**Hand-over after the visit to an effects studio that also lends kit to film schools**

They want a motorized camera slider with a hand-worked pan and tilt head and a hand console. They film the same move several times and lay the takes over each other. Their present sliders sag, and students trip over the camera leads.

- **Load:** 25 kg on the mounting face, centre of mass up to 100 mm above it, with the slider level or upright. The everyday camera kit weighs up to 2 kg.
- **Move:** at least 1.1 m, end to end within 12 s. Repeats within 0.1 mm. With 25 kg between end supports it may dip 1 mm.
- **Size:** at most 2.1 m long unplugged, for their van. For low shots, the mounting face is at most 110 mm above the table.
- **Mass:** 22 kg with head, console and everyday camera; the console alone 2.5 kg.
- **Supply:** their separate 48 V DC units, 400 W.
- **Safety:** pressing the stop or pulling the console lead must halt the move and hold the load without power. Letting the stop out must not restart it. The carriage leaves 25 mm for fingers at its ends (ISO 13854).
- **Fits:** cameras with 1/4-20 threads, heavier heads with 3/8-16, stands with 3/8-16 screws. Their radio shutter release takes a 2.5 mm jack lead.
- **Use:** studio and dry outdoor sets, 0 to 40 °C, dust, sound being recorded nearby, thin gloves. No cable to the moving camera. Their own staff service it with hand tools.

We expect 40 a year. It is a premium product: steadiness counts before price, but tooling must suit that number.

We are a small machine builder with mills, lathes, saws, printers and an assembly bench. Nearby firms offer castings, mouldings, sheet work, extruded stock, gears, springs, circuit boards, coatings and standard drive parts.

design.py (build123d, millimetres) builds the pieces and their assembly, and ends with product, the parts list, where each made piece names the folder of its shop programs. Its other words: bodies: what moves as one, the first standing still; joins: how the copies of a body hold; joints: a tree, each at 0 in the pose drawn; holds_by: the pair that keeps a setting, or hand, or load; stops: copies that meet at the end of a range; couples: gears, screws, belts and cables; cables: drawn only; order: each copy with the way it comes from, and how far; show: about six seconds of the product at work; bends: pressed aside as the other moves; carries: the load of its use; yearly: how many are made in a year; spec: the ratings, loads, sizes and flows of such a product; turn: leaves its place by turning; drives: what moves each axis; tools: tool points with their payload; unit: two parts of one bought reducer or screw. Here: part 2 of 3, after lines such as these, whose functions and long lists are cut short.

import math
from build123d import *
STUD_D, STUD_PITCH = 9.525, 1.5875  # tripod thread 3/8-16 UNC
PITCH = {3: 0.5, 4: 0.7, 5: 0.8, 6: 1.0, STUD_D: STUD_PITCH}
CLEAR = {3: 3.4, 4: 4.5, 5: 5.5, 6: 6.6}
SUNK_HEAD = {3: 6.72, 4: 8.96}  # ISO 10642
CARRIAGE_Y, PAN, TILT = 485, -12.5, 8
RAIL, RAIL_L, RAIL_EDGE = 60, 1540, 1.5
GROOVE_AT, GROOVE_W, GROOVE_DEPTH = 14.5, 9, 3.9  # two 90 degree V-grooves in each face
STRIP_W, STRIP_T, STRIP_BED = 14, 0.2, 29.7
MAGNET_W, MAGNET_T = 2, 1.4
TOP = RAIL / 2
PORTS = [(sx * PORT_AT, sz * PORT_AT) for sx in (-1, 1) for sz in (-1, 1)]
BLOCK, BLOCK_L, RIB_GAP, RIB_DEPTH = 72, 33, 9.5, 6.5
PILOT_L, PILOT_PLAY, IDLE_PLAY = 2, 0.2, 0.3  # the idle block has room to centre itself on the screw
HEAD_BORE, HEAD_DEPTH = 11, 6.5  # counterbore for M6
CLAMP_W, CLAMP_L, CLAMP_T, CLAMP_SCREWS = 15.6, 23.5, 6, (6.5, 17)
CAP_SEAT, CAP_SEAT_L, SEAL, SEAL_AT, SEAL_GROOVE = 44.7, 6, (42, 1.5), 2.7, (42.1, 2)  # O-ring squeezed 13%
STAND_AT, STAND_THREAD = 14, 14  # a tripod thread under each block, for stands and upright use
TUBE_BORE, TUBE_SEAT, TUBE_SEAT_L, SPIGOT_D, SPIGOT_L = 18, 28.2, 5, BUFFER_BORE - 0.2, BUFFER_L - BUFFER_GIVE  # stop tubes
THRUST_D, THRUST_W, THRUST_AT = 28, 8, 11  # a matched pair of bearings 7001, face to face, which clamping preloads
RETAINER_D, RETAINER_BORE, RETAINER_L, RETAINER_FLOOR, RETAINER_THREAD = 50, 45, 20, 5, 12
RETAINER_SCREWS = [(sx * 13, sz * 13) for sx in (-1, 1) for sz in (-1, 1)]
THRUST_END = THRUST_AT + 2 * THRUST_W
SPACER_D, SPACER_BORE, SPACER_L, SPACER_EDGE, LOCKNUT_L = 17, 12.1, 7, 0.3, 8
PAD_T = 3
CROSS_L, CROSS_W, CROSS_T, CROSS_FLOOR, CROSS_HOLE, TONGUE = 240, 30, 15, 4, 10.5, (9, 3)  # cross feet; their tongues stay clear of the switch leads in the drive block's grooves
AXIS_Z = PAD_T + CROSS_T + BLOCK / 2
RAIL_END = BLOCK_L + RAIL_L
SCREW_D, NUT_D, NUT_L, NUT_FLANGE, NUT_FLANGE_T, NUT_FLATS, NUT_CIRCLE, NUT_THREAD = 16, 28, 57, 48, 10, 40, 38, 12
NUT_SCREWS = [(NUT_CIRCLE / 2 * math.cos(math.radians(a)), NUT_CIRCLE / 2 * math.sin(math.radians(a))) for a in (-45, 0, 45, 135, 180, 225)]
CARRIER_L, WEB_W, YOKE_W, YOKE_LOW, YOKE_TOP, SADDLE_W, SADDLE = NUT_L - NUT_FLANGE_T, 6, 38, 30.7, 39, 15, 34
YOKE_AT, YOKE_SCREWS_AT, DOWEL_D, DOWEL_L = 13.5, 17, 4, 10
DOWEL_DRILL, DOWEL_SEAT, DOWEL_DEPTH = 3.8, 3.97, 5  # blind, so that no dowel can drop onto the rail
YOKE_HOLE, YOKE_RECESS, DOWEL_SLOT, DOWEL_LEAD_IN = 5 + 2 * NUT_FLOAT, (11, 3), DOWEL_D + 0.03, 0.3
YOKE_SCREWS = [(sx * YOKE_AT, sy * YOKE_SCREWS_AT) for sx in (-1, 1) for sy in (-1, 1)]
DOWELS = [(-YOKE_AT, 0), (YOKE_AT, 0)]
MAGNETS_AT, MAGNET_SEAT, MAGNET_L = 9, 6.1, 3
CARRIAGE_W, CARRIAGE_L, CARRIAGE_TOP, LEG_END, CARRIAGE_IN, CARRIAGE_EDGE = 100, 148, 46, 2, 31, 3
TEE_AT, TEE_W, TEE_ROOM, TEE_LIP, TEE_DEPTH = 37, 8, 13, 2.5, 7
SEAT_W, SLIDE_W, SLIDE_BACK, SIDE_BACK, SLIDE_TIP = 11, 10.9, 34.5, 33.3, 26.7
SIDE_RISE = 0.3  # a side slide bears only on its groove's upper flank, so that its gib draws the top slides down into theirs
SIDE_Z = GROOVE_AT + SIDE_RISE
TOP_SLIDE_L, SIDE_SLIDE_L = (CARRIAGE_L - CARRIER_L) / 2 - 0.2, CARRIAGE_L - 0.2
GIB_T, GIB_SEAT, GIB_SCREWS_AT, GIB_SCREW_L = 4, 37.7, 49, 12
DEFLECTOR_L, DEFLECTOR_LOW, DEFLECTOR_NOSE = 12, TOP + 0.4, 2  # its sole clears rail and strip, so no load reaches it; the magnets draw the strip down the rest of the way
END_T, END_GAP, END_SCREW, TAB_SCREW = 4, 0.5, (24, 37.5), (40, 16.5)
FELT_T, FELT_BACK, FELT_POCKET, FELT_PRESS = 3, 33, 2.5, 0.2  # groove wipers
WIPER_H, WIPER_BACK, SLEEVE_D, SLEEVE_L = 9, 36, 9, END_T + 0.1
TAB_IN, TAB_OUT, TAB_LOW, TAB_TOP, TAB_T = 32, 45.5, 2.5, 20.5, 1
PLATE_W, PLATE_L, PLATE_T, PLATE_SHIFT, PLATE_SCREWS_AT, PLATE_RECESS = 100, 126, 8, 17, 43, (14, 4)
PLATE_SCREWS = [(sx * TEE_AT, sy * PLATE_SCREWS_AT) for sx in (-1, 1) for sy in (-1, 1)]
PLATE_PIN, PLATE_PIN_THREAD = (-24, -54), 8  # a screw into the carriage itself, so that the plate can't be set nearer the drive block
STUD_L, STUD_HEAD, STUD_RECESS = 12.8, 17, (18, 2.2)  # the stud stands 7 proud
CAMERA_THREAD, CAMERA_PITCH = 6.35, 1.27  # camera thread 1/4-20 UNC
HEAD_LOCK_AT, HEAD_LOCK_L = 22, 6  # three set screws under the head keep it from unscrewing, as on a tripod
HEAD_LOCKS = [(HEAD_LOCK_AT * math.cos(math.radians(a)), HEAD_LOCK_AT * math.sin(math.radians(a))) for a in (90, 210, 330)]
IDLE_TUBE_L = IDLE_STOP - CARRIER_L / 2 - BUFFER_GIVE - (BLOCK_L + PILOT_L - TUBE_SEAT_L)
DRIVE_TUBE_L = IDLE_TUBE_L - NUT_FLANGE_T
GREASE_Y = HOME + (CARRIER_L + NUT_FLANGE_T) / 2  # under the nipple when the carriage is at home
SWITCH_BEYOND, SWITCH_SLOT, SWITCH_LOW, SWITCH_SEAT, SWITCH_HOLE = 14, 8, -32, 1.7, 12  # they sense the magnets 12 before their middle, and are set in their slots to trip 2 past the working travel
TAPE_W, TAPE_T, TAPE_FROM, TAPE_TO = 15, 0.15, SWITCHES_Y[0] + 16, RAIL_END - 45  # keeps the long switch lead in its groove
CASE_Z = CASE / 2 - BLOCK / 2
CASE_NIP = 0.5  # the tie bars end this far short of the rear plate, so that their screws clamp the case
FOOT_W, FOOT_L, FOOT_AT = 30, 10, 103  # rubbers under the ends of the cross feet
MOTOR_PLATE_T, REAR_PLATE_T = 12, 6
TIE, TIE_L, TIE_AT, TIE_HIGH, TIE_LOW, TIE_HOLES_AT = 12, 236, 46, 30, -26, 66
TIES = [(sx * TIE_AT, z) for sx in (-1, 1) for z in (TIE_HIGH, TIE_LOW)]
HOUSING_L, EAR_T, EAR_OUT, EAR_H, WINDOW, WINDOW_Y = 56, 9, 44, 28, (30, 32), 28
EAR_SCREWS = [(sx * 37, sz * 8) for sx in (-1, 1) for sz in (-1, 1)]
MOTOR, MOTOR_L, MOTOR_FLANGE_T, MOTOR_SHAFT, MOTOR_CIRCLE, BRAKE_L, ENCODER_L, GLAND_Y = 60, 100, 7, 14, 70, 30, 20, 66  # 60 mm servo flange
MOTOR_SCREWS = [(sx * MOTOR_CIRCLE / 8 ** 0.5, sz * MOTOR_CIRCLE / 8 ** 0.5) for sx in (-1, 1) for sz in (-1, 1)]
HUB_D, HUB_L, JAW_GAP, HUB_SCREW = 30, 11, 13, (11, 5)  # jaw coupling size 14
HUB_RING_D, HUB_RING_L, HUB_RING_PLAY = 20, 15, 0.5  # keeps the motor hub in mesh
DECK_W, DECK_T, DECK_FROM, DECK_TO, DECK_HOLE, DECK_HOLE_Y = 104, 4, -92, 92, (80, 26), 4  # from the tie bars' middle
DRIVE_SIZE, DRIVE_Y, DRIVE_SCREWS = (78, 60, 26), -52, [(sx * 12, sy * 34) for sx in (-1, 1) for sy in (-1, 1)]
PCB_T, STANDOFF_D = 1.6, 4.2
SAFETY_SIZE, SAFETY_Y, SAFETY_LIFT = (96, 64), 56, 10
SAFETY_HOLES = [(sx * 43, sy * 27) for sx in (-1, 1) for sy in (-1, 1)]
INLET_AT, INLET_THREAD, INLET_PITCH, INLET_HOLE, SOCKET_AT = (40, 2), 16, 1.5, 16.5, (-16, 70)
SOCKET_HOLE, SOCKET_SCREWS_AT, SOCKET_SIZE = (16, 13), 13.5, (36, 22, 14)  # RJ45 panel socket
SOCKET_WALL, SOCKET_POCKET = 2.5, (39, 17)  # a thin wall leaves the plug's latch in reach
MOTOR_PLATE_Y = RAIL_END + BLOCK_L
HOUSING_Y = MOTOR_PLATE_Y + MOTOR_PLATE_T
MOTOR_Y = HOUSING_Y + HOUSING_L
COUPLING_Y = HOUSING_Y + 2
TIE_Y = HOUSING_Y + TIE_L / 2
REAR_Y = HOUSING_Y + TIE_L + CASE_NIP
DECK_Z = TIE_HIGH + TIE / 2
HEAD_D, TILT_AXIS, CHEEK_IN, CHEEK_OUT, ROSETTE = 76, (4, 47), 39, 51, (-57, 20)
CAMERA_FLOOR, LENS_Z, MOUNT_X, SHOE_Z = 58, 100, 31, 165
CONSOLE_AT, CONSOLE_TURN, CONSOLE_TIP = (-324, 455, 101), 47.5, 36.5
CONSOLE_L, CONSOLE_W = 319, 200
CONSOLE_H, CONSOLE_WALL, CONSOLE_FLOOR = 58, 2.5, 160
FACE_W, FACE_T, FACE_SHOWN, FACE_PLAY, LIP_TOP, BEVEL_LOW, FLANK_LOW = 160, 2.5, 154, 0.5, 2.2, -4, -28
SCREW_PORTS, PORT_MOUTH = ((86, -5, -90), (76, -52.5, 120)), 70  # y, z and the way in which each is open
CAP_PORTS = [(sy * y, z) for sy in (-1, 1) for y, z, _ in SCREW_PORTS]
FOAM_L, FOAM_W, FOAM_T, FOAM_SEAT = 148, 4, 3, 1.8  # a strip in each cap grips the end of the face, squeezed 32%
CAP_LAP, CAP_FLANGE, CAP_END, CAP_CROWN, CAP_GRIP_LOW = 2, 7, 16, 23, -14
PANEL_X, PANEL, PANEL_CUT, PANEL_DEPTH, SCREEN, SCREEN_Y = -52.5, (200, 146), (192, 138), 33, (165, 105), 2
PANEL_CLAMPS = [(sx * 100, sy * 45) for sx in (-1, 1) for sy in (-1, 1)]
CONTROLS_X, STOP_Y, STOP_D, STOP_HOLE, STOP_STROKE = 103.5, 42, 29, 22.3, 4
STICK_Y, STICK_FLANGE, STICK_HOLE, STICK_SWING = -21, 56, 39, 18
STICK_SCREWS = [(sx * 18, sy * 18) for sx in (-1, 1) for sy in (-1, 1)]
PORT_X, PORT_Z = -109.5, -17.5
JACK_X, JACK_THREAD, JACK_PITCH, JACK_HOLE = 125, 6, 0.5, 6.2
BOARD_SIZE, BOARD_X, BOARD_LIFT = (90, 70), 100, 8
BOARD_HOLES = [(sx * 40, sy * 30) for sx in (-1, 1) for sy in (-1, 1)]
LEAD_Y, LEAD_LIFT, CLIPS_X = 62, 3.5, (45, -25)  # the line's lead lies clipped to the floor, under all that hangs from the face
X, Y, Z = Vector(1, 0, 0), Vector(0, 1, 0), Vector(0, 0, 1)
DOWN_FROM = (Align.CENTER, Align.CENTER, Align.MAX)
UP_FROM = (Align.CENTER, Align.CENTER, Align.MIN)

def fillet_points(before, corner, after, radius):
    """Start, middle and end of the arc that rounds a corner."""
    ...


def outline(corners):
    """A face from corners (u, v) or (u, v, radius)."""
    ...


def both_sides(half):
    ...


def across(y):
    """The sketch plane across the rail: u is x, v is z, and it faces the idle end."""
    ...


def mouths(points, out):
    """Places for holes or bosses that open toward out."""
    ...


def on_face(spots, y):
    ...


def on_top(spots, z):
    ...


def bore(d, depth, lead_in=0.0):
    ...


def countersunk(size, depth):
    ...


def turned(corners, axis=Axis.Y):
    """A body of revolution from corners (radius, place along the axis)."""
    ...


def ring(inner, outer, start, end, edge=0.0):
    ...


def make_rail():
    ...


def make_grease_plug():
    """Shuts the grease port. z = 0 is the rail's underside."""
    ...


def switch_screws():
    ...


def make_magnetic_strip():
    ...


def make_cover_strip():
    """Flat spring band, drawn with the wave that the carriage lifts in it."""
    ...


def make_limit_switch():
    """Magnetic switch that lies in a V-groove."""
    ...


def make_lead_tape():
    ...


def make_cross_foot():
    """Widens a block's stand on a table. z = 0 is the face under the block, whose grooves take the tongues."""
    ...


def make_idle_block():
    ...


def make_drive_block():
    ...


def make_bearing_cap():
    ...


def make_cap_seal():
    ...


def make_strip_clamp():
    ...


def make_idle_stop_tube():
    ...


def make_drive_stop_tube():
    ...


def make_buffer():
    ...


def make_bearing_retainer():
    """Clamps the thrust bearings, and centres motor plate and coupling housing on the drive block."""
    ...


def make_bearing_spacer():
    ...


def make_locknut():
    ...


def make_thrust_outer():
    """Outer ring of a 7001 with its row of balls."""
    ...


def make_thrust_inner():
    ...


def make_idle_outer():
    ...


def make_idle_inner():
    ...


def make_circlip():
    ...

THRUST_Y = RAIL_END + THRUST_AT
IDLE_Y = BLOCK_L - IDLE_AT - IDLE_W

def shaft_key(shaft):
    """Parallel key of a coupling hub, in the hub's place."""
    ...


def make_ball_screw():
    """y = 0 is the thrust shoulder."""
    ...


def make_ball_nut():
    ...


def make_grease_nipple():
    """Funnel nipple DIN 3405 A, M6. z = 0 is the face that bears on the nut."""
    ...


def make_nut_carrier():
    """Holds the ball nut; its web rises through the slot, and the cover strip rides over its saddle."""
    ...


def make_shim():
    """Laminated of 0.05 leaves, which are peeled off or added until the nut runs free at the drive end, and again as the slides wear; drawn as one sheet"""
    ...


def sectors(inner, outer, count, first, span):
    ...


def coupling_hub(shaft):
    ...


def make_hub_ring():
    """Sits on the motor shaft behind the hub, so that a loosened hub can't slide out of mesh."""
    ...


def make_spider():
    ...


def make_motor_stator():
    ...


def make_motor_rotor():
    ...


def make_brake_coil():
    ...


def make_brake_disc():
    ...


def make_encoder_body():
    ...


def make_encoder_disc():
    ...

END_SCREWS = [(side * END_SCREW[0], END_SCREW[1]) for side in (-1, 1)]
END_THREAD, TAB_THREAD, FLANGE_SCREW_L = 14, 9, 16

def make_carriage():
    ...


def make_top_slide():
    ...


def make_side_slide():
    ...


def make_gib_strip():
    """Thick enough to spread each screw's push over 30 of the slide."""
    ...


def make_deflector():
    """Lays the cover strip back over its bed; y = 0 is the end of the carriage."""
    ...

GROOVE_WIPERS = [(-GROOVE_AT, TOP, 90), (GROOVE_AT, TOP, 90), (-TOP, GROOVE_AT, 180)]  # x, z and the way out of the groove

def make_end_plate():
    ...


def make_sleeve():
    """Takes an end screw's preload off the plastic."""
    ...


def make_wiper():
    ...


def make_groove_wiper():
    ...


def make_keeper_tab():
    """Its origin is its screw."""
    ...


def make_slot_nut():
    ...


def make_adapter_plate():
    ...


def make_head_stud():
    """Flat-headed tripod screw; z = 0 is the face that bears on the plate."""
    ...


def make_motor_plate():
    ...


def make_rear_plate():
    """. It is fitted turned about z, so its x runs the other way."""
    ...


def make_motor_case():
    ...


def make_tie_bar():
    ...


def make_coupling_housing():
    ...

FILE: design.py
DECK_SCREWS = [(sx * TIE_AT, sy * TIE_HOLES_AT) for sx in (-1, 1) for sy in (-1, 1)]
DECK_TAPS = [(x, DRIVE_Y + y) for x, y in DRIVE_SCREWS]
DECK_STANDOFFS = [(x, SAFETY_Y + y) for x, y in SAFETY_HOLES]


def deck_section():
    with BuildSketch() as section:
        with Locations((0, (DECK_FROM + DECK_TO) / 2)):
            RectangleRounded(DECK_W, DECK_TO - DECK_FROM, 3)
        with Locations((0, DECK_HOLE_Y)):
            RectangleRounded(*DECK_HOLE, 3, mode=Mode.SUBTRACT)
        with Locations(*DECK_SCREWS):
            Circle(CLEAR[4] / 2, mode=Mode.SUBTRACT)
    return section.sketch


def make_deck():
    with BuildPart() as deck:
        extrude(deck_section(), amount=DECK_T)
        with mouths(on_top(DECK_TAPS, DECK_T), Z):
            bore(4, DECK_T)
        with mouths(on_top(DECK_STANDOFFS, DECK_T), Z):
            bore(STANDOFF_D, DECK_T)
    return deck.part


def make_servo_drive():
    w, l, h = DRIVE_SIZE
    with BuildPart() as drive:
        with BuildSketch():
            RectangleRounded(36, l + 16, 3)
            with Locations(*DRIVE_SCREWS):
                Circle(CLEAR[4] / 2, mode=Mode.SUBTRACT)
        extrude(amount=2)
        Box(w, l, h, align=UP_FROM)
        with Locations((0, -8, h)):
            with GridLocations(7, 0, 10, 1):
                Box(3.5, l - 20, 4, align=DOWN_FROM, mode=Mode.SUBTRACT)
    return drive.part


def bare_board(size, holes):
    with BuildPart() as board:
        with BuildSketch():
            Rectangle(*size)
            with Locations(*holes):
                Circle(1.6, mode=Mode.SUBTRACT)
        extrude(amount=PCB_T)
    return board.part


def make_safety_board():
    return bare_board(SAFETY_SIZE, SAFETY_HOLES)


def make_power_inlet():
    r = INLET_THREAD / 2
    with BuildPart() as inlet:
        add(turned([(0, -14), (r - 0.6, -14), (r, -13.4), (r, 0), (11, 0), (11, 3), (9, 3), (9, 12), (7.5, 12), (7.5, 2), (0, 2)]))
        with BuildSketch(across(2)):
            with PolarLocations(3.8, 3, 90):
                Circle(1.2)
        extrude(amount=-8)
    return inlet.part


def plug_catch():
    """The nose of an RJ45 plug's latch"""
    with BuildPart() as catch:
        with BuildSketch(Plane.YZ):
            add(outline([(-7, -3.5), (-7, -4), (-3, -4.6), (-3, -3.5)]))
        extrude(amount=3, both=True)
    return catch.part


def make_line_socket():
    """RJ45 socket behind a wall; y = 0 is its face."""
    with BuildPart() as socket:
        Box(*SOCKET_SIZE, align=(Align.CENTER, Align.MAX, Align.CENTER))
        Box(11.7, 11, 8, align=(Align.CENTER, Align.MAX, Align.CENTER), mode=Mode.SUBTRACT)
        add(plug_catch(), mode=Mode.SUBTRACT)
        with mouths([(side * SOCKET_SCREWS_AT, 0, 0) for side in (-1, 1)], Y):
            bore(3, 9)
    return socket.part


def make_line_plug():
    with BuildPart() as plug:
        with Locations((0, -11, 0)):
            Box(11.7, 16, 8, align=(Align.CENTER, Align.MIN, Align.CENTER))
        add(plug_catch())
        with BuildSketch(across(5)):
            RectangleRounded(14, 11, 3)
        extrude(amount=-16)
    return plug.part


BOOT_END = 41


def make_plug_boot():
    with BuildPart() as boot:
        for y, w, h in ((21, 14, 11), (32, 11.5, 9.5), (BOOT_END, 8, 7.8)):
            with BuildSketch(across(y)):
                RectangleRounded(w, h, 3.5)
        loft()
    return boot.part


# ---------------------------------------------------------------- fluid head
def make_head_base():
    with BuildPart() as base:
        add(turned([(0, 0), (HEAD_D / 2, 0, 0.5), (HEAD_D / 2, 4), (12, 4), (12, 12), (17, 12), (17, 17), (0, 17)], Axis.Z))
        with mouths([(0, 0, 0)], -Z):
            bore(STUD_D, 10)
    return base.part


def make_head_yoke():
    x, z = TILT_AXIS
    with BuildPart() as yoke:
        with BuildSketch(across(0)):
            add(outline([(x - 30, 19, 5), (x + 30, 19, 5), (x + 30, z + 30, 29.9), (x - 30, z + 30, 29.9)]))
        extrude(amount=CHEEK_IN - 0.05, both=True)
        add(turned([(0, 4.05), (HEAD_D / 2, 4.05), (HEAD_D / 2, 23, 1.5), (0, 23)], Axis.Z))
        with BuildSketch(Plane.YZ.offset(x + 21)):  # the recess between its posts
            with Locations((0, 23)):
                RectangleRounded(54, 70, 3, align=(Align.CENTER, Align.MIN))
        extrude(amount=20, mode=Mode.SUBTRACT)
        with BuildSketch(Plane.YZ.offset(x + 21)):
            with Locations((0, 38)):
                RectangleRounded(42, 12, 2)
        extrude(amount=-0.6, mode=Mode.SUBTRACT)
        add(turned([(0, 4), (12.03, 4), (12.03, 11.95), (17.5, 11.95), (17.5, 17.05), (0, 17.05)], Axis.Z), mode=Mode.SUBTRACT)
        with mouths([(x, CHEEK_IN, z)], Y):
            bore(16.06, 2 * CHEEK_IN)
        with mouths([(-HEAD_D / 2 + 1, 0, 12)], -X):  # pan lock
            Cylinder(6, 7, align=UP_FROM)
    return yoke.part


def head_cheek():
    """A side cover, from y = 0 toward -y, with its crease and the pan bar's rosette."""
    x, z = ROSETTE
    thick = CHEEK_OUT - CHEEK_IN
    with BuildPart() as cheek:
        with BuildSketch(across(0)):
            add(outline([(-26, -41, 26), (26, -37, 30), (45, -13, 30), (42, 35, 6), (-28, 35, 20), (x - 2, z + 26, 19), (x - 27, z + 1, 19)]))
        extrude(amount=thick)
        fillet(cheek.faces().sort_by(Axis.Y)[0].edges(), 5.5)
        with BuildSketch(across(-thick)):
            add(outline([(-20, 40), (22, 20, 50), (42, -4), (60, -4), (60, 40)]))
        extrude(amount=-3, mode=Mode.SUBTRACT)
        with mouths([(x, 3 - thick, z)], -Y):
            Cylinder(18, 4, align=UP_FROM)
        with BuildSketch(across(-thick - 1)):
            with Locations((x, z)):
                add(sectors(9.5, 17.5, 30, 0, 6))
                Circle(7)
        extrude(amount=1.2)
        with mouths([(x, -thick - 2.2, z)], -Y):
            bore(10, 10)
    return cheek.part


def make_head_cradle():
    cheek = head_cheek().moved(Location((0, -CHEEK_IN, 0)))
    with BuildPart() as cradle:
        with BuildSketch(Plane.YZ.offset(-45)):
            add(outline(both_sides([(43, 31), (43, 41, 3), (37, 41), (37, 54, 3), (23, 54), (27, 46)])))
        extrude(amount=90)
        with Locations((20, 0, 31)):  # clears the base when it tilts right down
            Box(25, 2 * CHEEK_IN, 3.5, align=(Align.MIN, Align.CENTER, Align.MIN), mode=Mode.SUBTRACT)
        add(cheek)
        add(cheek.mirror(Plane.XZ))
        with mouths([(0, CHEEK_IN, 0)], Y):
            Cylinder(8, 2 * CHEEK_IN, align=DOWN_FROM)
        with mouths([(0, -CHEEK_OUT, 0)], -Y):
            bore(12, 8)
        with mouths([(35, -31, 54)], Z):  # the plate's safety catch
            Cylinder(3.5, 2, align=UP_FROM)
        with BuildSketch(across(CHEEK_OUT)):  # tilt lock
            add(outline([(-11, -11, 8), (34, -5, 4), (34, 5, 4), (-11, 11, 8)]))
        extrude(amount=-12)
    return cradle.part


def make_drag_knob():
    with BuildPart() as knob:
        add(turned([(0, 8), (6.02, 8), (6.02, 0), (22, 0), (21.5, -7, 6), (17, -18, 2), (14.5, -18), (14.5, -17.3), (0, -17.3)]))
        with BuildSketch(across(-3)):
            with PolarLocations(22.4, 20):
                Circle(1.8)
        extrude(amount=12, mode=Mode.SUBTRACT)
    return knob.part


def make_rosette_insert():
    return ring(6, 10, 0, 10, 0.5)


def make_camera_plate():
    with BuildPart() as plate:
        with BuildSketch(Plane.YZ.offset(-44)):
            add(outline(both_sides([(27, 46), (23, 54), (23, CAMERA_FLOOR, 1)])))
        extrude(amount=90)
        with mouths([(0, 0, CAMERA_FLOOR)], Z):
            Cylinder(CAMERA_THREAD / 2, 5, align=UP_FROM)
    return plate.part


# ---------------------------------------------------------------- the camera that it carries
def padded(corners, low, high, top_edge, low_edge):
    with BuildPart() as body:
        with BuildSketch(Plane.XY.offset(low)):
            add(outline(corners))
        extrude(amount=high - low)
        fillet(body.faces().sort_by(Axis.Z)[-1].edges(), top_edge)
        fillet(body.faces().sort_by(Axis.Z)[0].edges(), low_edge)
    return body.part


def bayonet():
    """The lens mount"""
    return turned([(0, -7), (27, -7), (27, -4), (25, -4), (25, 0), (0, 0)], Axis.X)


def make_camera():
    shoulder = 133
    with BuildPart() as camera:
        add(padded([(-28, -78, 15), (53, -78, 17), (53, -43, 17), (20, -43, 4), (20, 62, 14), (-28, 62, 14)], CAMERA_FLOOR, shoulder, 9, 4))
        add(padded([(0, -79.5, 4), (54.5, -79.5, 18), (54.5, -41.5, 18), (0, -41.5, 4)], CAMERA_FLOOR + 1, 120, 2, 3.5))
        for x, low, high, foot, crown in ((-30, 122, 157, 27, 14), (-4, 122, 163, 33, 16), (24, 124, 162, 32, 16), (51, 144, 157, 20, 15)):
            with BuildSketch(Plane.YZ.offset(x)):
                add(outline(both_sides([(foot, low, 2), (crown, high, 7)])))
        loft()
        with BuildSketch(across(0)):  # the seam of the pop-up flash
            add(outline([(-9, 166), (-9, 149, 5), (52, 149), (52, 149.6), (-8.4, 149.6, 4.4), (-8.4, 166)]))
        extrude(amount=35, both=True, mode=Mode.SUBTRACT)
        with Locations((19, 0, 145)):
            Box(62, 26, 10, align=UP_FROM)
        add(turned([(0, 10), (40, 10), (40, MOUNT_X - 1, 3), (34, MOUNT_X - 1), (34, MOUNT_X), (0, MOUNT_X)], Axis.X).moved(Location((0, 0, LENS_Z))))
        with mouths([(MOUNT_X, 0, LENS_Z)], -X):
            bore(75, 40)
        add(bayonet().moved(Location((MOUNT_X, 0, LENS_Z))), mode=Mode.SUBTRACT)
        with BuildSketch(Plane.YZ.offset(-26)):  # eyecup
            with Locations((0, 145)):
                RectangleRounded(42, 28, 9)
        extrude(amount=-15)
        with BuildSketch(Plane.YZ.offset(-41)):
            with Locations((0, 145)):
                RectangleRounded(22, 15, 3)
        extrude(amount=4, mode=Mode.SUBTRACT)
        with BuildSketch(Plane.YZ.offset(-28)):  # rear screen
            with Locations((8, 92)):
                RectangleRounded(74, 52, 3)
        extrude(amount=-2)
        with BuildSketch(Plane.XY.offset(shoulder)):  # top display
            with Locations((-11, -45)):
                RectangleRounded(15, 30, 2)
        extrude(amount=-0.8, mode=Mode.SUBTRACT)
        with BuildSketch(Plane.XY.offset(shoulder)):  # strap eye
            with Locations((-7, -71)):
                RectangleRounded(15, 16, 3)
        extrude(amount=-6, mode=Mode.SUBTRACT)
        with Locations((-7, -72, shoulder - 3)):
            Box(16, 2.5, 2.5)
        with mouths([(49, -73, 112)], X - Y):  # the remote sensor's window
            bore(4.5, 2.5)
        with mouths([(-20, -19, 151)], -Y):  # dioptre wheel
            Cylinder(4, 7)
        with mouths([(2, y, shoulder - 2) for y in (-58, -50, -42, -34)] + [(11, -66, shoulder - 2)], Z):
            Cylinder(2.6, 3.2, align=UP_FROM)
        with mouths([(37, -59, shoulder - 3)], Z):  # shutter button
            Cylinder(5.5, 4.5, align=UP_FROM)
        with mouths([(21, -59, shoulder - 6)], X):  # main dial
            Cylinder(8.5, 4.5)
        with mouths([(-12, 44, shoulder - 4)], Z):  # mode dial
            Cylinder(11.5, 10, align=UP_FROM)
        with Locations((-11, 0, SHOE_Z - 8)):  # accessory shoe, ISO 518
            Box(22, 22, 11, align=UP_FROM)
        with Locations((-22, 0, SHOE_Z)):
            Box(20, 18.6, 2, align=(Align.MIN, Align.CENTER, Align.MIN), mode=Mode.SUBTRACT)
            Box(20, 12.6, 4, align=(Align.MIN, Align.CENTER, Align.MIN), mode=Mode.SUBTRACT)
        with mouths([(0, 0, CAMERA_FLOOR)], -Z):
            bore(CAMERA_THREAD, 7)
    return camera.part


def make_lens():
    with BuildPart() as lens:
        add(turned([(0, 0), (33, 0), (36, 3), (36, 24), (36.6, 25), (36.6, 62), (35.6, 63), (35.6, 77), (34.8, 77), (34.8, 79), (36, 80), (36, 94), (34, 95), (34, 102, 0.8), (31.5, 102), (31.5, 99), (25, 97), (25, 94), (0, 94)], Axis.X))
        add(bayonet())
        for start, length, r in ((31, 30, 36.6), (81, 12, 36)):
            with BuildSketch(Plane.YZ.offset(start)):
                with PolarLocations(r, 48):
                    Rectangle(1, 1.6)
            extrude(amount=length, mode=Mode.SUBTRACT)
    return lens.part


def make_lens_glass():
    with BuildPart() as glass:
        with BuildSketch(Plane.YX):
            with BuildLine():
                Polyline((0, 99), (0, 94), (25, 94), (25, 96))
                TangentArc((0, 99), (25, 96), tangent=(1, 0))
            make_face()
        revolve(axis=Axis.X)
    return glass.part


def make_receiver():
    """z = 0 is the sole of its foot."""
    with BuildPart() as receiver:
        add(padded([(-72, -18, 9), (2, -18, 9), (2, 18, 9), (-72, 18, 9)], 9, 27, 2.5, 2))
        with Locations((-11, 0, 0)):
            Box(18, 18.64, 2, align=UP_FROM)
            Box(18, 12.4, 4, align=UP_FROM)
        with mouths([(-11, 0, 3.2)], Z):
            Cylinder(13, 6, align=UP_FROM)
        with BuildSketch(Plane.XY.offset(27)):
            with Locations((-33, 0)):
                RectangleRounded(58, 25, 6)
        extrude(amount=-0.4, mode=Mode.SUBTRACT)
        with BuildSketch(Plane.XY.offset(26)):
            with Locations((-52, 4)):
                Ellipse(7, 5)
            with Locations((-35, -2)):
                Circle(3.2)
        extrude(amount=2)
        with Locations((-69, 3, 26)):  # lamp
            Box(5, 7, 1.3, align=UP_FROM)
        with Locations((-12, -21, 20)):  # the lead's angled plug
            Box(16, 8, 8)
        with mouths([(x, -21, 20) for x in (-4, -2, 0)], X):  # ribs of its sleeve
            Cylinder(2.8, 1.2, align=UP_FROM)
        with mouths([(-4, -21, 20)], X):
            Cylinder(2, 6, align=UP_FROM)
    return receiver.part


# ---------------------------------------------------------------- console
def console_outline(grow=0.0):
    corners = both_sides([(CONSOLE_FLOOR / 2, -CONSOLE_H, 6), (CONSOLE_W / 2, FLANK_LOW, 5), (CONSOLE_W / 2, BEVEL_LOW, 4), (FACE_W / 2 + 1, LIP_TOP, 4)])
    with BuildSketch() as section:
        add(outline(corners))
        if grow:
            offset(amount=grow)
    return section.sketch


def console_section():
    groove, low, high = FACE_W / 2 + FACE_PLAY, -FACE_T, 0.3
    with BuildSketch() as section:
        add(console_outline())
        add(console_outline(-CONSOLE_WALL), mode=Mode.SUBTRACT)
        with Locations(*CAP_PORTS):
            Circle(4.2)
        for side in (-1, 1):
            add(outline([(side * u, v, 0.5) for u, v in ((FACE_SHOWN / 2, 1), (FACE_SHOWN / 2, low - CONSOLE_WALL), (85, low - CONSOLE_WALL), (85, 0))]))
        add(console_outline(), mode=Mode.INTERSECT)
        add(outline(both_sides([(FACE_SHOWN / 2, LIP_TOP + 1), (FACE_SHOWN / 2, high), (groove, high), (groove, low), (FACE_SHOWN / 2, low)])), mode=Mode.SUBTRACT)
        with Locations(*CAP_PORTS):
            Circle((4 - PITCH[4]) / 2, mode=Mode.SUBTRACT)
        for side in (-1, 1):
            for y, z, way in SCREW_PORTS:
                edges = [math.radians(way + k * PORT_MOUTH / 2) for k in (-1, 1)]
                add(outline([(side * y, z), *[(side * (y + 5.5 * math.cos(a)), z + 5.5 * math.sin(a)) for a in edges]]), mode=Mode.SUBTRACT)
    return section.sketch


CONSOLE_STANDOFFS = [(BOARD_X + x, y) for x, y in BOARD_HOLES]
CAP_THREAD = 14


def make_console_body():
    with BuildPart() as body:
        with BuildSketch(Plane.YZ):
            add(console_section())
        extrude(amount=CONSOLE_L / 2, both=True)
        for side in (-1, 1):
            with mouths([(side * CONSOLE_L / 2, y, z) for y, z in CAP_PORTS], X * side):
                bore(4, CAP_THREAD)
        with BuildSketch(across(CONSOLE_W / 2)):  # line socket and shutter jack
            with Locations((PORT_X, PORT_Z)):
                RectangleRounded(*SOCKET_HOLE, 3)
                with GridLocations(2 * SOCKET_SCREWS_AT, 0, 2, 1):
                    Circle(CLEAR[3] / 2)
            with Locations((JACK_X, PORT_Z)):
                Circle(JACK_HOLE / 2)
        extrude(amount=CONSOLE_WALL + 1, mode=Mode.SUBTRACT)
        with mouths(on_top(CONSOLE_STANDOFFS, -CONSOLE_H), -Z):
            bore(STANDOFF_D, CONSOLE_WALL)
    return body.part


def face_section():
    with BuildSketch() as section:
        RectangleRounded(CONSOLE_L - FACE_PLAY, FACE_W, 1)
        with Locations((PANEL_X, 0)):
            RectangleRounded(*PANEL_CUT, 1.5, mode=Mode.SUBTRACT)
        with Locations((CONTROLS_X, STOP_Y)):
            Circle(STOP_HOLE / 2, mode=Mode.SUBTRACT)
        with Locations((CONTROLS_X, STICK_Y)):
            Circle(STICK_HOLE / 2, mode=Mode.SUBTRACT)
            with Locations(*STICK_SCREWS):
                Circle(CLEAR[3] / 2, mode=Mode.SUBTRACT)
    return section.sketch


def make_console_face():
    with BuildPart() as face:
        extrude(face_section(), amount=FACE_T)
    return face.part


CAP_SEAT_X = 4


def make_console_cap():
    """x = 0 is the end of the console body. A bowed grip stands out from its flange."""
    half = CONSOLE_W / 2 + 1
    with BuildPart() as cap:
        with BuildSketch(Plane.YZ):
            add(console_outline(0.8))
        extrude(amount=CAP_CROWN + 1)
        with BuildSketch(Plane.XY.offset(10)):
            with BuildLine():
                ThreePointArc((CAP_END, -half), (CAP_CROWN, 0), (CAP_END, half))
                Polyline((CAP_END, half), (2 * CAP_CROWN, half), (2 * CAP_CROWN, -half), (CAP_END, -half))
            make_face()
        extrude(amount=-2 * CONSOLE_H, mode=Mode.SUBTRACT)
        with BuildSketch(across(0)):
            add(outline([(CAP_FLANGE, CAP_GRIP_LOW, 4), (2 * CAP_CROWN, CAP_GRIP_LOW), (2 * CAP_CROWN, -2 * CONSOLE_H), (CAP_FLANGE, -2 * CONSOLE_H)]))
        extrude(amount=CONSOLE_W, both=True, mode=Mode.SUBTRACT)
        with BuildSketch(Plane.YZ.offset(-CAP_LAP)):  # the rim that laps the body
            add(console_outline(1.8))
        extrude(amount=2 * CAP_LAP)
        with BuildSketch(Plane.YZ):
            add(console_outline(0.3))
        extrude(amount=-CAP_LAP, mode=Mode.SUBTRACT)
        with BuildSketch(Plane.YZ):  # lightening pocket
            add(outline(both_sides([(68, -52, 4), (80, -30, 4), (76, -6, 3)])))
        extrude(amount=CAP_FLANGE - 3, mode=Mode.SUBTRACT)
        with Locations((0, 0, -FACE_T / 2)):
            Box(FOAM_SEAT, FOAM_L + 1, FOAM_W + 0.4, align=(Align.MIN, Align.CENTER, Align.CENTER), mode=Mode.SUBTRACT)
        for side in (-1, 1):
            with BuildSketch(across(side * (FACE_SHOWN / 2 + 1))):
                add(outline([(CAP_LAP, LIP_TOP - 0.2), (CAP_END + 1.7, LIP_TOP - 0.2), (CAP_END + 1.7, CAP_GRIP_LOW), (CAP_CROWN, CAP_GRIP_LOW), (CAP_CROWN, LIP_TOP + 3), (-CAP_LAP, LIP_TOP + 3), (-CAP_LAP, LIP_TOP + 1.3), (CAP_LAP, LIP_TOP + 1.3)]))
            extrude(amount=0.6, both=True, mode=Mode.SUBTRACT)
        with mouths([(CAP_CROWN, y, z) for y, z in CAP_PORTS], X):
            bore(CLEAR[4], CAP_CROWN)
            bore(8, CAP_CROWN - CAP_SEAT_X)
    return cap.part


def make_foam_strip():
    """x = 0 is its sticky back."""
    with BuildPart() as strip:
        Box(FOAM_T, FOAM_L, FOAM_W, align=(Align.MAX, Align.CENTER, Align.CENTER))
    return strip.part


def make_cable_clip():
    with BuildPart() as clip:
        with BuildSketch(Plane.YZ):
            add(outline(both_sides([(6, 0), (6, 1), (3, 1, 0.5), (3, LEAD_LIFT + 2.5, 1)])))
            with Locations((0, LEAD_LIFT)):
                Circle(1.85, mode=Mode.SUBTRACT)
                Rectangle(2.6, LEAD_LIFT, align=(Align.CENTER, Align.MIN), mode=Mode.SUBTRACT)
        extrude(amount=6, both=True)
    return clip.part


def make_touch_panel():
    with BuildPart() as panel:
        with BuildSketch():
            RectangleRounded(*PANEL, 2.5)
        extrude(amount=5)
        chamfer(panel.faces().sort_by(Axis.Z)[-1].edges(), 1.5)
        with BuildSketch():
            RectangleRounded(PANEL_CUT[0] - 1, PANEL_CUT[1] - 1, 2)
        extrude(amount=-PANEL_DEPTH)
        with BuildSketch(Plane.XY.offset(1)):
            with Locations((0, SCREEN_Y)):
                Rectangle(*SCREEN)
        extrude(amount=4, taper=-25, mode=Mode.SUBTRACT)
        with Locations([(math.copysign(PANEL_CUT[0] / 2 - 0.5, x), y, -12) for x, y in PANEL_CLAMPS]):
            Box(6, 12, 6, mode=Mode.SUBTRACT)
    return panel.part


def make_screen():
    with BuildPart() as screen:
        Box(*SCREEN, 1, align=UP_FROM)
    return screen.part


def make_panel_clamp():
    """Hooks into the panel's side; its origin is on its screw."""
    with BuildPart() as clamp:
        with Locations((-2, 0, 0)):
            Box(11, 12, 6)
        with mouths([(0, 0, 3)], Z):
            bore(4, 6)
    return clamp.part


def make_joystick_base():
    r = STICK_HOLE / 2 - 0.3
    with BuildPart() as base:
        add(turned([(0, -26), (r, -26, 1), (r, 0), (STICK_FLANGE / 2 + 1.5, 0), (STICK_FLANGE / 2 + 1.5, 3, 0.8), (19, 3), (18, 5), (0, 5)], Axis.Z))
        Sphere(16.05, mode=Mode.SUBTRACT)
        with mouths(on_top(STICK_SCREWS, 3), Z):
            countersunk(3, 3)
    return base.part


def make_joystick():
    """Its origin is its pivot."""
    with BuildPart() as stick:
        Sphere(16)
        add(turned([(0, 10), (12.5, 10), (13, 13, 1), (9.5, 14, 0.5), (11, 16.5, 0.8), (7, 17.5, 0.5), (8.5, 20, 0.8), (5, 21), (5, 24), (13, 24, 2), (17.5, 34, 20), (18.3, 49), (17.6, 49.4), (18.3, 50), (17.5, 55, 3), (12, 56), (12, 55.5), (0, 55.5)], Axis.Z))
        with BuildSketch(Plane.XY.offset(28)):
            with PolarLocations(18.4, 18):
                Circle(1.3)
        extrude(amount=20, mode=Mode.SUBTRACT)
        with BuildSketch(Plane.XY.offset(55.5)):
            with GridLocations(11, 0, 2, 1):
                SlotOverall(13, 7, rotation=90)
        extrude(amount=1.2)
    return stick.part


def make_stop_body():
    return turned([(0, -34), (10.4, -34), (11, -33.4), (11, 0), (STOP_D / 2, 0), (STOP_D / 2, 3, 1), (10, 7), (6.03, 7), (6.03, -8), (0, -8)], Axis.Z)


def make_stop_button():
    low = 7 + STOP_STROKE
    return turned([(0, -2), (6, -2), (6, low), (8, low), (STOP_D / 2, 16, 1), (STOP_D / 2, 19, 1.5), (7, 20.3, 30), (0, 20.3)], Axis.Z)


def make_stop_nut():
    with BuildPart() as nut:
        with BuildSketch():
            RegularPolygon(14.5, 8)
            Circle(11, mode=Mode.SUBTRACT)
        extrude(amount=-5)
    return nut.part


def make_shutter_jack():
    r = JACK_THREAD / 2
    return turned([(0, -14), (r - 0.5, -14), (r, -13.5), (r, 0), (4.5, 0), (4.5, 1.5), (1.3, 1.5), (1.3, -11), (0, -11)])


def make_console_board():
    return bare_board(BOARD_SIZE, BOARD_HOLES)


# ---------------------------------------------------------------- standard parts
def socket_screw(d, length, head, key, socket, top):
    tip = min(0.12 * d, 0.6)
    with BuildPart() as screw:
        add(turned([(0, -length), (d / 2 - tip, -length), (d / 2, tip - length), *head, (0, top)], Axis.Z))
        with BuildSketch(Plane.XY.offset(top)):
            RegularPolygon(key / 2, 6, major_radius=False)
        extrude(amount=-socket, mode=Mode.SUBTRACT)
    return screw.part


def cap_screw(d, length):
    r, key = {3: (2.75, 2.5), 4: (3.5, 3), 5: (4.25, 4), 6: (5, 5)}[d]
    return socket_screw(d, length, [(d / 2, 0), (r, 0), (r, 0.9 * d), (0.9 * r, d)], key, 0.55 * d, d)


def button_screw(d, length):
    r, key = {3: (2.85, 2), 4: (3.8, 2.5), 5: (4.75, 3), 6: (5.25, 4)}[d]
    high = 0.55 * d
    return socket_screw(d, length, [(d / 2, 0), (r, 0), (r, 0.15 * high), (0.9 * r, 0.4 * high), (0.42 * r, high)], key, 0.6 * high, high)


def make_flange_screw():
    """ISO 7380-2 M6x16."""
    return socket_screw(6, FLANGE_SCREW_L, [(3, 0), (6.8, 0), (6.8, 0.8), (5, 1.4), (4.2, 2.4), (2.5, 3.3)], 4, 2, 3.3)


def sunk_screw(d, length):
    r = SUNK_HEAD[d] / 2
    return socket_screw(d, length, [(d / 2, d / 2 - r), (r, 0)], {3: 2, 4: 2.5}[d], 0.44 * d, 0)


def set_screw(d, length):
    return socket_screw(d, length, [(d / 2, 0)], d / 2, 0.39 * length, 0)


def hex_nut(d, flats, high):
    with BuildPart() as nut:
        with BuildSketch():
            RegularPolygon(flats / 2, 6, major_radius=False)
            Circle(d / 2, mode=Mode.SUBTRACT)
        extrude(amount=high)
    return nut.part


def pin(d, length, edge):
    return turned([(0, 0), (d / 2 - edge, 0), (d / 2, edge), (d / 2, length - edge), (d / 2 - edge, length), (0, length)], Axis.Z)


def standoff(length):
    return turned([(1.5, 0), (STANDOFF_D / 2, 0), (STANDOFF_D / 2, length), (1.5, length)], Axis.Z)


def make_foot():
    with BuildPart() as foot:
        with BuildSketch():
            RectangleRounded(FOOT_W, FOOT_L, 2)
        extrude(amount=-PAD_T)
    return foot.part


# ---------------------------------------------------------------- places
def facing(point, out):
    return Plane(origin=point, z_dir=out).location


def route(body, place, points, radius):
    """A cable's way along straights and bends of one radius."""
    spots = [Vector(p) for p in points]
    way = [(spots[0], spots[1] - spots[0])]
    for before, corner, after in zip(spots, spots[1:], spots[2:]):
        start, middle, end = fillet_points(before, corner, after, radius)
        way += [(start, corner - before), (middle, end - start), (end, after - corner)]
    way.append((spots[-1], spots[-1] - spots[-2]))
    way = [w for k, w in enumerate(way) if not k or (w[0] - way[k - 1][0]).length > 0.5]
    return [[body, spot(place, p), heading(place, d)] for p, d in way]


def spot(place, point):
    return [round(v, 3) for v in (place * Location(Vector(point))).position]


def heading(place, way):
    return [round(v, 5) for v in ((place * Location(Vector(way))).position - place.position).normalized()]


AXIS = Location((0, 0, AXIS_Z))
ABOUT = Rot(0, 0, 180)
IDLE = AXIS * Pos(0, BLOCK_L, 0) * ABOUT
DRIVE = AXIS * Pos(0, RAIL_END, 0)
TUBE = Pos(0, TUBE_SEAT_L - PILOT_L, 0)
CAR = AXIS * Pos(0, CARRIAGE_Y, 0)
ENDS = [CAR * turn * Pos(0, -CARRIAGE_L / 2, 0) for turn in (Location(), ABOUT)]
FLANKS = [CAR * turn * Pos(SIDE_BACK, 0, SIDE_Z) * Rot(0, 90, 0) for turn in (Location(), ABOUT)]
PLATE = CAR * Pos(0, PLATE_SHIFT, CARRIAGE_TOP)
HEAD = PLATE * Pos(0, 0, PLATE_T) * Rot(0, 0, PAN)
CRADLE = HEAD * Pos(TILT_AXIS[0], 0, TILT_AXIS[1]) * Rot(0, TILT, 0)
HUBS = [AXIS * Pos(0, COUPLING_Y, 0), AXIS * Pos(0, COUPLING_Y + 2 * HUB_L + JAW_GAP, 0) * ABOUT]
SERVO = AXIS * Pos(0, MOTOR_Y, 0)
DECK = AXIS * Pos(0, TIE_Y, DECK_Z)
REAR = AXIS * Pos(0, REAR_Y, 0)
CONSOLE = Pos(CONSOLE_AT) * Rot(0, 0, CONSOLE_TURN) * Rot(CONSOLE_TIP, 0, 0)
CONSOLE_ENDS = [CONSOLE * turn * Pos(CONSOLE_L / 2, 0, 0) for turn in (Location(), ABOUT)]
STICK = CONSOLE * Pos(CONTROLS_X, STICK_Y, 0)
STOP = CONSOLE * Pos(CONTROLS_X, STOP_Y, 0)
SOCKETS = [CONSOLE * Pos(PORT_X, CONSOLE_W / 2 - CONSOLE_WALL, PORT_Z), REAR * Pos(SOCKET_AT[0], REAR_PLATE_T - SOCKET_WALL, SOCKET_AT[1])]
CLAMPS = [CONSOLE * Pos(PANEL_X + x, y, -12) * Rot(0, 0, 180 * (x < 0)) for x, y in PANEL_CLAMPS]

if __name__ == "__main__":
    magnetic_strip, limit_switch, strip_clamp = make_magnetic_strip(), make_limit_switch(), make_strip_clamp()
    thrust_outer, thrust_inner, top_slide, side_slide = make_thrust_outer(), make_thrust_inner(), make_top_slide(), make_side_slide()
    gib_strip, deflector, end_plate, sleeve, wiper, keeper_tab = make_gib_strip(), make_deflector(), make_end_plate(), make_sleeve(), make_wiper(), make_keeper_tab()
    buffer, groove_wiper, foam_strip, cable_clip = make_buffer(), make_groove_wiper(), make_foam_strip(), make_cable_clip()
    slot_nut, tie_bar, foot, rosette_insert, console_cap = make_slot_nut(), make_tie_bar(), make_foot(), make_rosette_insert(), make_console_cap()
    cross_foot, foot_screw = make_cross_foot(), make_head_stud()
    line_socket, line_plug, plug_boot, panel_clamp, flange_screw = make_line_socket(), make_line_plug(), make_plug_boot(), make_panel_clamp(), make_flange_screw()
    dowel, magnet, deck_standoff, console_standoff = pin(DOWEL_D, DOWEL_L, 0.4), pin(6, MAGNET_L, 0.15), standoff(SAFETY_LIFT), standoff(BOARD_LIFT)
    cap_m6x40, cap_m6x55, cap_m5x20, cap_m5x16, cap_m4x12, cap_m3x12 = cap_screw(6, 40), cap_screw(6, 55), cap_screw(5, 20), cap_screw(5, 16), cap_screw(4, 12), cap_screw(3, 12)
    button_m6x25, button_m6x16, button_m6x10, button_m4x12, button_m4x6 = button_screw(6, 25), button_screw(6, 16), button_screw(6, 10), button_screw(4, 12), button_screw(4, 6)
    button_m5x12, button_m3x12, button_m3x8 = button_screw(5, 12), button_screw(3, 12), button_screw(3, 8)

    cap_m4x16, gib_screw, head_lock_screw = cap_screw(4, 16), set_screw(5, GIB_SCREW_L), set_screw(5, HEAD_LOCK_L)
    sunk_m4x12, sunk_m3x10, nut_m3, set_m4x16 = sunk_screw(4, 12), sunk_screw(3, 10), hex_nut(3, 5.5, 4), set_screw(4, 16)
    assembly = Compound(children=[
        AXIS * Pos(0, BLOCK_L, 0) * make_rail(),  # Rail-1
        *[end * Pos(0, STAND_AT, -BLOCK / 2) * cross_foot for end in (IDLE, DRIVE)],  # Cross foot
        *[end * Pos(0, STAND_AT, -BLOCK / 2 - CROSS_FLOOR) * foot_screw for end in (IDLE, DRIVE)],  # Foot screw
        *[AXIS * Pos(side * (STRIP_W / 2 - MAGNET_W / 2 + 0.1), BLOCK_L + RAIL_L / 2, STRIP_BED - MAGNET_T - 0.05) * magnetic_strip for side in (-1, 1)],  # Magnetic strip
        AXIS * Pos(0, 0, STRIP_BED) * make_cover_strip(),  # Cover strip-1
        *[AXIS * Pos(x, BLOCK_L + y, SWITCH_LOW) * limit_switch for x, y, z in switch_screws()],  # Limit switch
        *[AXIS * facing((x, BLOCK_L + y, SWITCH_LOW + SWITCH_SEAT), -Z) * button_m3x8 for x, y, z in switch_screws()],  # Switch screw
        AXIS * Pos(-GROOVE_AT, TAPE_FROM, -TOP) * make_lead_tape(),  # Lead tape-1
        AXIS * Pos(0, GREASE_Y, -TOP) * make_grease_plug(),  # Grease plug-1
        IDLE * make_idle_block(),  # Idle block-1
        *[IDLE * facing(p, Y) * cap_m6x40 for p in on_face(PORTS, BLOCK_L - HEAD_DEPTH)],  # Idle block screw
        AXIS * make_bearing_cap(),  # Bearing cap-1
        AXIS * facing((0, SEAL_AT, 0), Y) * make_cap_seal(),  # Cap seal-1
        AXIS * facing((0, IDLE_Y, 0), Y) * make_idle_outer(),  # Idle bearing outer-1
        AXIS * facing((0, IDLE_Y, 0), Y) * make_idle_inner(),  # Idle bearing inner-1
        AXIS * Pos(0, IDLE_Y - 1, 0) * make_circlip(),  # Circlip-1
        DRIVE * make_drive_block(),  # Drive block-1
        IDLE * TUBE * make_idle_stop_tube(),  # Idle stop tube-1
        DRIVE * TUBE * make_drive_stop_tube(),  # Drive stop tube-1
        IDLE * TUBE * Pos(0, SPIGOT_L - IDLE_TUBE_L, 0) * buffer,  # Idle buffer-1
        DRIVE * TUBE * Pos(0, SPIGOT_L - DRIVE_TUBE_L, 0) * buffer,  # Drive buffer-1
        *[end * Pos(0, 0, STRIP_BED + STRIP_T) * strip_clamp for end in (IDLE, DRIVE)],  # Strip clamp
        *[end * Pos(0, y, STRIP_BED + STRIP_T + CLAMP_T) * sunk_m4x12 for end in (IDLE, DRIVE) for y in CLAMP_SCREWS],  # Strip screw
        *[DRIVE * Pos(0, THRUST_AT + k * THRUST_W, 0) * thrust_outer for k in range(2)],  # Thrust bearing outer
        *[DRIVE * Pos(0, THRUST_AT + k * THRUST_W, 0) * thrust_inner for k in range(2)],  # Thrust bearing inner
        DRIVE * Pos(0, THRUST_END, 0) * make_bearing_retainer(),  # Bearing retainer-1
        *[DRIVE * facing(p, Y) * cap_m4x16 for p in on_face(RETAINER_SCREWS, THRUST_END + RETAINER_FLOOR)],  # Retainer screw
        DRIVE * Pos(0, THRUST_END, 0) * make_bearing_spacer(),  # Bearing spacer-1
        DRIVE * Pos(0, THRUST_END + SPACER_L, 0) * make_locknut(),  # Locknut-1
        AXIS * Pos(0, THRUST_Y, 0) * make_ball_screw(),  # Ball screw-1
        CAR * Pos(0, CARRIER_L / 2, 0) * make_ball_nut(),  # Ball nut-1
        CAR * facing((0, (CARRIER_L + NUT_FLANGE_T) / 2, -NUT_FLATS / 2), -Z) * make_grease_nipple(),  # Grease nipple-1
        *[CAR * facing(p, Y) * cap_m5x20 for p in on_face(NUT_SCREWS, CARRIER_L / 2 + NUT_FLANGE_T)],  # Nut screw
        CAR * make_nut_carrier(),  # Nut carrier-1
        *[CAR * Pos(side * MAGNETS_AT, 0, -NUT_FLATS / 2) * magnet for side in (-1, 1)],  # Switch magnet
        *[CAR * Pos(x, y, YOKE_TOP - DOWEL_DEPTH) * dowel for x, y in DOWELS],  # Dowel
        CAR * Pos(0, 0, YOKE_TOP) * make_shim(),  # Shim-1
        CAR * make_carriage(),  # Carriage-1
        *[CAR * Pos(x, y, CARRIAGE_TOP - YOKE_RECESS[1]) * button_m5x12 for x, y in YOKE_SCREWS],  # Carrier screw
        *[end * Pos(side * GROOVE_AT, TOP_SLIDE_L / 2 + 0.1, SLIDE_BACK) * top_slide for end in ENDS for side in (-1, 1)],  # Top slide
        *[flank * side_slide for flank in FLANKS],  # Side slide
        *[flank * gib_strip for flank in FLANKS],  # Gib strip
        *[flank * Pos(SIDE_RISE, y, GIB_T + GIB_SCREW_L) * gib_screw for flank in FLANKS for y in (-GIB_SCREWS_AT, GIB_SCREWS_AT)],  # Gib screw
        *[end * Pos(0, 0, DEFLECTOR_LOW) * deflector for end in ENDS],  # Deflector
        *[end * end_plate for end in ENDS],  # End plate
        *[end * Pos(x, 0, z) * sleeve for end in ENDS for x, z in END_SCREWS],  # Sleeve
        *[end * facing(p, -Y) * flange_screw for end in ENDS for p in on_face(END_SCREWS, -SLEEVE_L)],  # End plate screw
        *[end * Pos(TOP, 0, GROOVE_AT) * Rot(90, 0, 0) * wiper for end in ENDS],  # Wiper
        *[end * Pos(x, FELT_T - FELT_POCKET, z) * Rot(90, 0, turn) * groove_wiper for end in ENDS for x, z, turn in GROOVE_WIPERS],  # Groove wiper
        *[end * Pos(TAB_SCREW[0], -END_T, TAB_SCREW[1]) * Rot(90, 0, 0) * keeper_tab for end in ENDS],  # Keeper tab
        *[end * facing((TAB_SCREW[0], -END_T - TAB_T, TAB_SCREW[1]), -Y) * button_m3x12 for end in ENDS],  # Tab screw
        *[PLATE * Pos(x, y, -TEE_LIP) * slot_nut for x, y in PLATE_SCREWS],  # Slot nut
        PLATE * make_adapter_plate(),  # Adapter plate-1
        *[PLATE * Pos(x, y, PLATE_T - PLATE_RECESS[1]) * button_m6x10 for x, y in PLATE_SCREWS],  # Plate screw
        PLATE * Pos(PLATE_PIN[0], PLATE_PIN[1], PLATE_T - PLATE_RECESS[1]) * button_m6x10,  # Plate pin-1
        PLATE * Pos(0, 0, STUD_RECESS[1]) * make_head_stud(),  # Head stud-1
        *[PLATE * facing(p, -Z) * head_lock_screw for p in on_top(HEAD_LOCKS, PLATE_T - HEAD_LOCK_L)],  # Head lock screw
        HEAD * make_head_base(),  # Head base-1
        HEAD * make_head_yoke(),  # Head yoke-1
        CRADLE * make_head_cradle(),  # Head cradle-1
        CRADLE * Pos(0, -CHEEK_OUT, 0) * make_drag_knob(),  # Drag knob-1
        *[CRADLE * Pos(ROSETTE[0], side * (CHEEK_OUT - 2.8) - 5, ROSETTE[1]) * rosette_insert for side in (-1, 1)],  # Rosette insert
        CRADLE * make_camera_plate(),  # Camera plate-1
        CRADLE * make_camera(),  # Camera-1
        CRADLE * Pos(MOUNT_X, 0, LENS_Z) * make_lens(),  # Lens-1
        CRADLE * Pos(MOUNT_X, 0, LENS_Z) * make_lens_glass(),  # Lens glass-1
        CRADLE * Pos(0, 0, SHOE_Z) * make_receiver(),  # Receiver-1
        AXIS * Pos(0, MOTOR_PLATE_Y, 0) * make_motor_plate(),  # Motor plate-1
        *[AXIS * facing(p, Y) * cap_m6x55 for p in on_face(PORTS, HOUSING_Y - HEAD_DEPTH)],  # Drive block screw
        HUBS[0] * coupling_hub(10),  # Screw hub-1
        HUBS[1] * coupling_hub(MOTOR_SHAFT),  # Motor hub-1
        HUBS[0] * shaft_key(10),  # Screw key-1
        HUBS[1] * shaft_key(MOTOR_SHAFT),  # Motor key-1
        HUBS[1] * Pos(0, -HUB_RING_L - HUB_RING_PLAY, 0) * make_hub_ring(),  # Hub ring-1
        HUBS[0] * Pos(0, HUB_L + JAW_GAP / 2, 0) * make_spider(),  # Spider-1
        *[hub * Pos(HUB_SCREW[0], HUB_L / 2, HUB_SCREW[1]) * cap_m3x12 for hub in HUBS],  # Hub screw
        AXIS * Pos(0, HOUSING_Y, 0) * make_coupling_housing(),  # Coupling housing-1
        *[AXIS * facing(p, Y) * cap_m5x16 for p in on_face(EAR_SCREWS, HOUSING_Y + EAR_T)],  # Housing screw
        SERVO * make_motor_stator(),  # Motor stator-1
        SERVO * make_motor_rotor(),  # Motor rotor-1
        SERVO * Pos(0, MOTOR_L, 0) * make_brake_coil(),  # Brake coil-1
        SERVO * Pos(0, MOTOR_L, 0) * make_brake_disc(),  # Brake disc-1
        SERVO * Pos(0, MOTOR_L + BRAKE_L, 0) * make_encoder_body(),  # Encoder body-1
        SERVO * Pos(0, MOTOR_L + BRAKE_L, 0) * make_encoder_disc(),  # Encoder disc-1
        *[SERVO * facing(p, Y) * cap_m5x16 for p in on_face(MOTOR_SCREWS, MOTOR_FLANGE_T)],  # Motor screw
        *[AXIS * Pos(x, TIE_Y, z) * tie_bar for x, z in TIES],  # Tie bar
        *[AXIS * facing(p, -Y) * button_m6x25 for p in on_face(TIES, MOTOR_PLATE_Y)],  # Tie screw
        DECK * make_deck(),  # Deck-1
        *[DECK * Pos(x, y, DECK_T) * button_m4x12 for x, y in DECK_SCREWS],  # Deck screw
        *[DECK * Pos(x, y, 0) * deck_standoff for x, y in DECK_STANDOFFS],  # Deck standoff
        DECK * Pos(0, DRIVE_Y, DECK_T) * make_servo_drive(),  # Servo drive-1
        *[DECK * Pos(x, y, DECK_T + 2) * button_m4x6 for x, y in DECK_TAPS],  # Drive screw
        DECK * Pos(0, SAFETY_Y, SAFETY_LIFT) * make_safety_board(),  # Safety board-1
        *[DECK * Pos(x, y, SAFETY_LIFT + PCB_T) * button_m3x8 for x, y in DECK_STANDOFFS],  # Board screw
        AXIS * Pos(0, TIE_Y + CASE_NIP / 2, CASE_Z) * make_motor_case(),  # Motor case-1
        *[end * Pos(side * FOOT_AT, STAND_AT, -BLOCK / 2 - CROSS_T) * foot for end in (IDLE, DRIVE) for side in (-1, 1)],  # Foot
        REAR * Pos(0, REAR_PLATE_T, 0) * ABOUT * make_rear_plate(),  # Rear plate-1
        *[REAR * facing(p, Y) * button_m6x16 for p in on_face(TIES, REAR_PLATE_T)],  # Rear screw
        REAR * Pos(INLET_AT[0], REAR_PLATE_T, INLET_AT[1]) * make_power_inlet(),  # Power inlet-1
        REAR * facing((INLET_AT[0], 0, INLET_AT[1]), -Y) * hex_nut(INLET_THREAD, 24, 8),  # Inlet nut-1
        *[place * line_socket for place in SOCKETS],  # Line socket
        *[place * facing((side * SOCKET_SCREWS_AT, SOCKET_WALL, 0), Y) * button_m3x8 for place in SOCKETS for side in (-1, 1)],  # Socket screw
        *[place * line_plug for place in SOCKETS],  # Line plug
        *[place * plug_boot for place in SOCKETS],  # Plug boot
        CONSOLE * make_console_body(),  # Console body-1
        CONSOLE * Pos(0, 0, -FACE_T) * make_console_face(),  # Console face-1
        *[end * console_cap for end in CONSOLE_ENDS],  # Console cap
        *[end * Pos(FOAM_SEAT, 0, -FACE_T / 2) * foam_strip for end in CONSOLE_ENDS],  # Foam strip
        *[CONSOLE * Pos(x, LEAD_Y, CONSOLE_WALL - CONSOLE_H) * cable_clip for x in CLIPS_X],  # Cable clip
        *[end * facing((CAP_SEAT_X, y, z), X) * cap_m4x12 for end in CONSOLE_ENDS for y, z in CAP_PORTS],  # Cap screw
        CONSOLE * Pos(PANEL_X, 0, 0) * make_touch_panel(),  # Touch panel-1
        CONSOLE * Pos(PANEL_X, SCREEN_Y, 1) * make_screen(),  # Screen-1
        *[place * panel_clamp for place in CLAMPS],  # Panel clamp
        *[place * facing((0, 0, 12 - FACE_T - 16), -Z) * set_m4x16 for place in CLAMPS],  # Panel screw
        STICK * make_joystick_base(),  # Joystick base-1
        STICK * make_joystick(),  # Joystick-1
        *[STICK * Pos(x, y, 3) * sunk_m3x10 for x, y in STICK_SCREWS],  # Joystick screw
        *[STICK * facing((x, y, -FACE_T), -Z) * nut_m3 for x, y in STICK_SCREWS],  # Joystick nut
        STOP * make_stop_body(),  # Stop body-1
        STOP * make_stop_button(),  # Stop button-1
        STOP * Pos(0, 0, -FACE_T) * make_stop_nut(),  # Stop nut-1
        CONSOLE * Pos(JACK_X, CONSOLE_W / 2, PORT_Z) * make_shutter_jack(),  # Shutter jack-1
        CONSOLE * facing((JACK_X, CONSOLE_W / 2 - CONSOLE_WALL, PORT_Z), -Y) * hex_nut(JACK_THREAD, 10, 3),  # Jack nut-1
        *[CONSOLE * Pos(x, y, -CONSOLE_H) * console_standoff for x, y in CONSOLE_STANDOFFS],  # Console standoff
        CONSOLE * Pos(BOARD_X, 0, BOARD_LIFT - CONSOLE_H) * make_console_board(),  # Console board-1
        *[CONSOLE * Pos(x, y, BOARD_LIFT + PCB_T - CONSOLE_H) * button_m3x8 for x, y in CONSOLE_STANDOFFS],  # Board screw
    ])


def copies(name, count, first=1):
    return [f"{name}-{k}" for k in range(first, first + count)]


def made(folder, material, finish, **more):
    return {"folder": folder, "material": material, "finish": finish, **more}


def unit(name, finish, material, grams, **more):
    return {"bought": name, "finish": finish, "material": material, "grams": grams, **more}


def thread(male, d, pitch, start, end):
    return {"male": male, "d": d, "pitch": pitch, "from": list(start), "to": list(end)}


def put(names, way=None, travel=None, **more):
    step = {"put": [names] if isinstance(names, str) else names, **more}
    return {**step, "from": list(way), "travel": travel} if way is not None else step


EXTRUDED, PLATE_ALLOY, SHEET_ALLOY, ACETAL = "aluminium 6063-T6", "aluminium 6061-T6", "aluminium 5052-H32", "acetal (POM)"
SILVER, BLACK, BLACK_PLASTIC = "anodised aluminium", "#141415 paint", "black plastic"
BALL_SCREW = "ball screw 16x10 C5 with preloaded flanged nut, ends machined, one with a 3 mm keyway"
MOTOR_UNIT = "brushless servo motor 48 V 200 W 1.27 Nm 6 A (peak 2.5 Nm 12 A), 60 mm flange, keyed 14 mm shaft, with 24 V 2 Nm spring brake and 4096-line encoder"
COUPLING = "backlash-free jaw coupling size 14, clamp hubs 10 and 14 mm with keyways, 7.5 Nm"
THRUST_BEARING = "angular contact ball bearing 7001 2RS 12x28x8, one of a matched pair, face to face (DF), light preload"
FLUID_HEAD = "fluid video head with pan and tilt drag and locks, 3/8-16 base and sliding camera plate"
CAMERA = "DSLR camera with 18-135 mm lens"
TOUCH_PANEL = "7 inch resistive touch panel 24 V 5 W, RS-485"
JOYSTICK = "3-axis Hall joystick 5 V with two buttons, spring centred"
STOP_SWITCH = "emergency stop switch 22 mm, latching, 2 NC contacts 24 V 2 A"
LINE_PLUG = "RJ45 plug with boot"
CX, CY, CZ = (Vector(heading(CONSOLE, way)) for way in (X, Y, Z))
LENS_WAY, TILT_WAY, CAMERA_UP = (Vector(heading(CRADLE, way)) for way in (X, Y, Z))
CASE_TOP = DECK_Z + SAFETY_LIFT + PCB_T
BOARD_TOP = BOARD_LIFT + PCB_T - CONSOLE_H
DRIVE_FRONT, DRIVE_BACK, TERMINALS = TIE_Y + DRIVE_Y - DRIVE_SIZE[1] / 2, TIE_Y + DRIVE_Y + DRIVE_SIZE[1] / 2, CASE_TOP + 5.4
RISER, LEAD_Z = TIE_Y + DECK_HOLE_Y, CONSOLE_WALL + LEAD_LIFT - CONSOLE_H
TILT_UP, TILT_DOWN = 46, 90  # from level. The head would go to 60 up, but its rosettes meet the adapter plate.
LOCKED = [("Tab screw", 2, "Carriage-1"), ("Nut screw", 6, "Nut carrier-1"), ("Carrier screw", 4, "Nut carrier-1"), ("Retainer screw", 4, "Drive block-1"), ("Head stud", 1, "Adapter plate-1")]
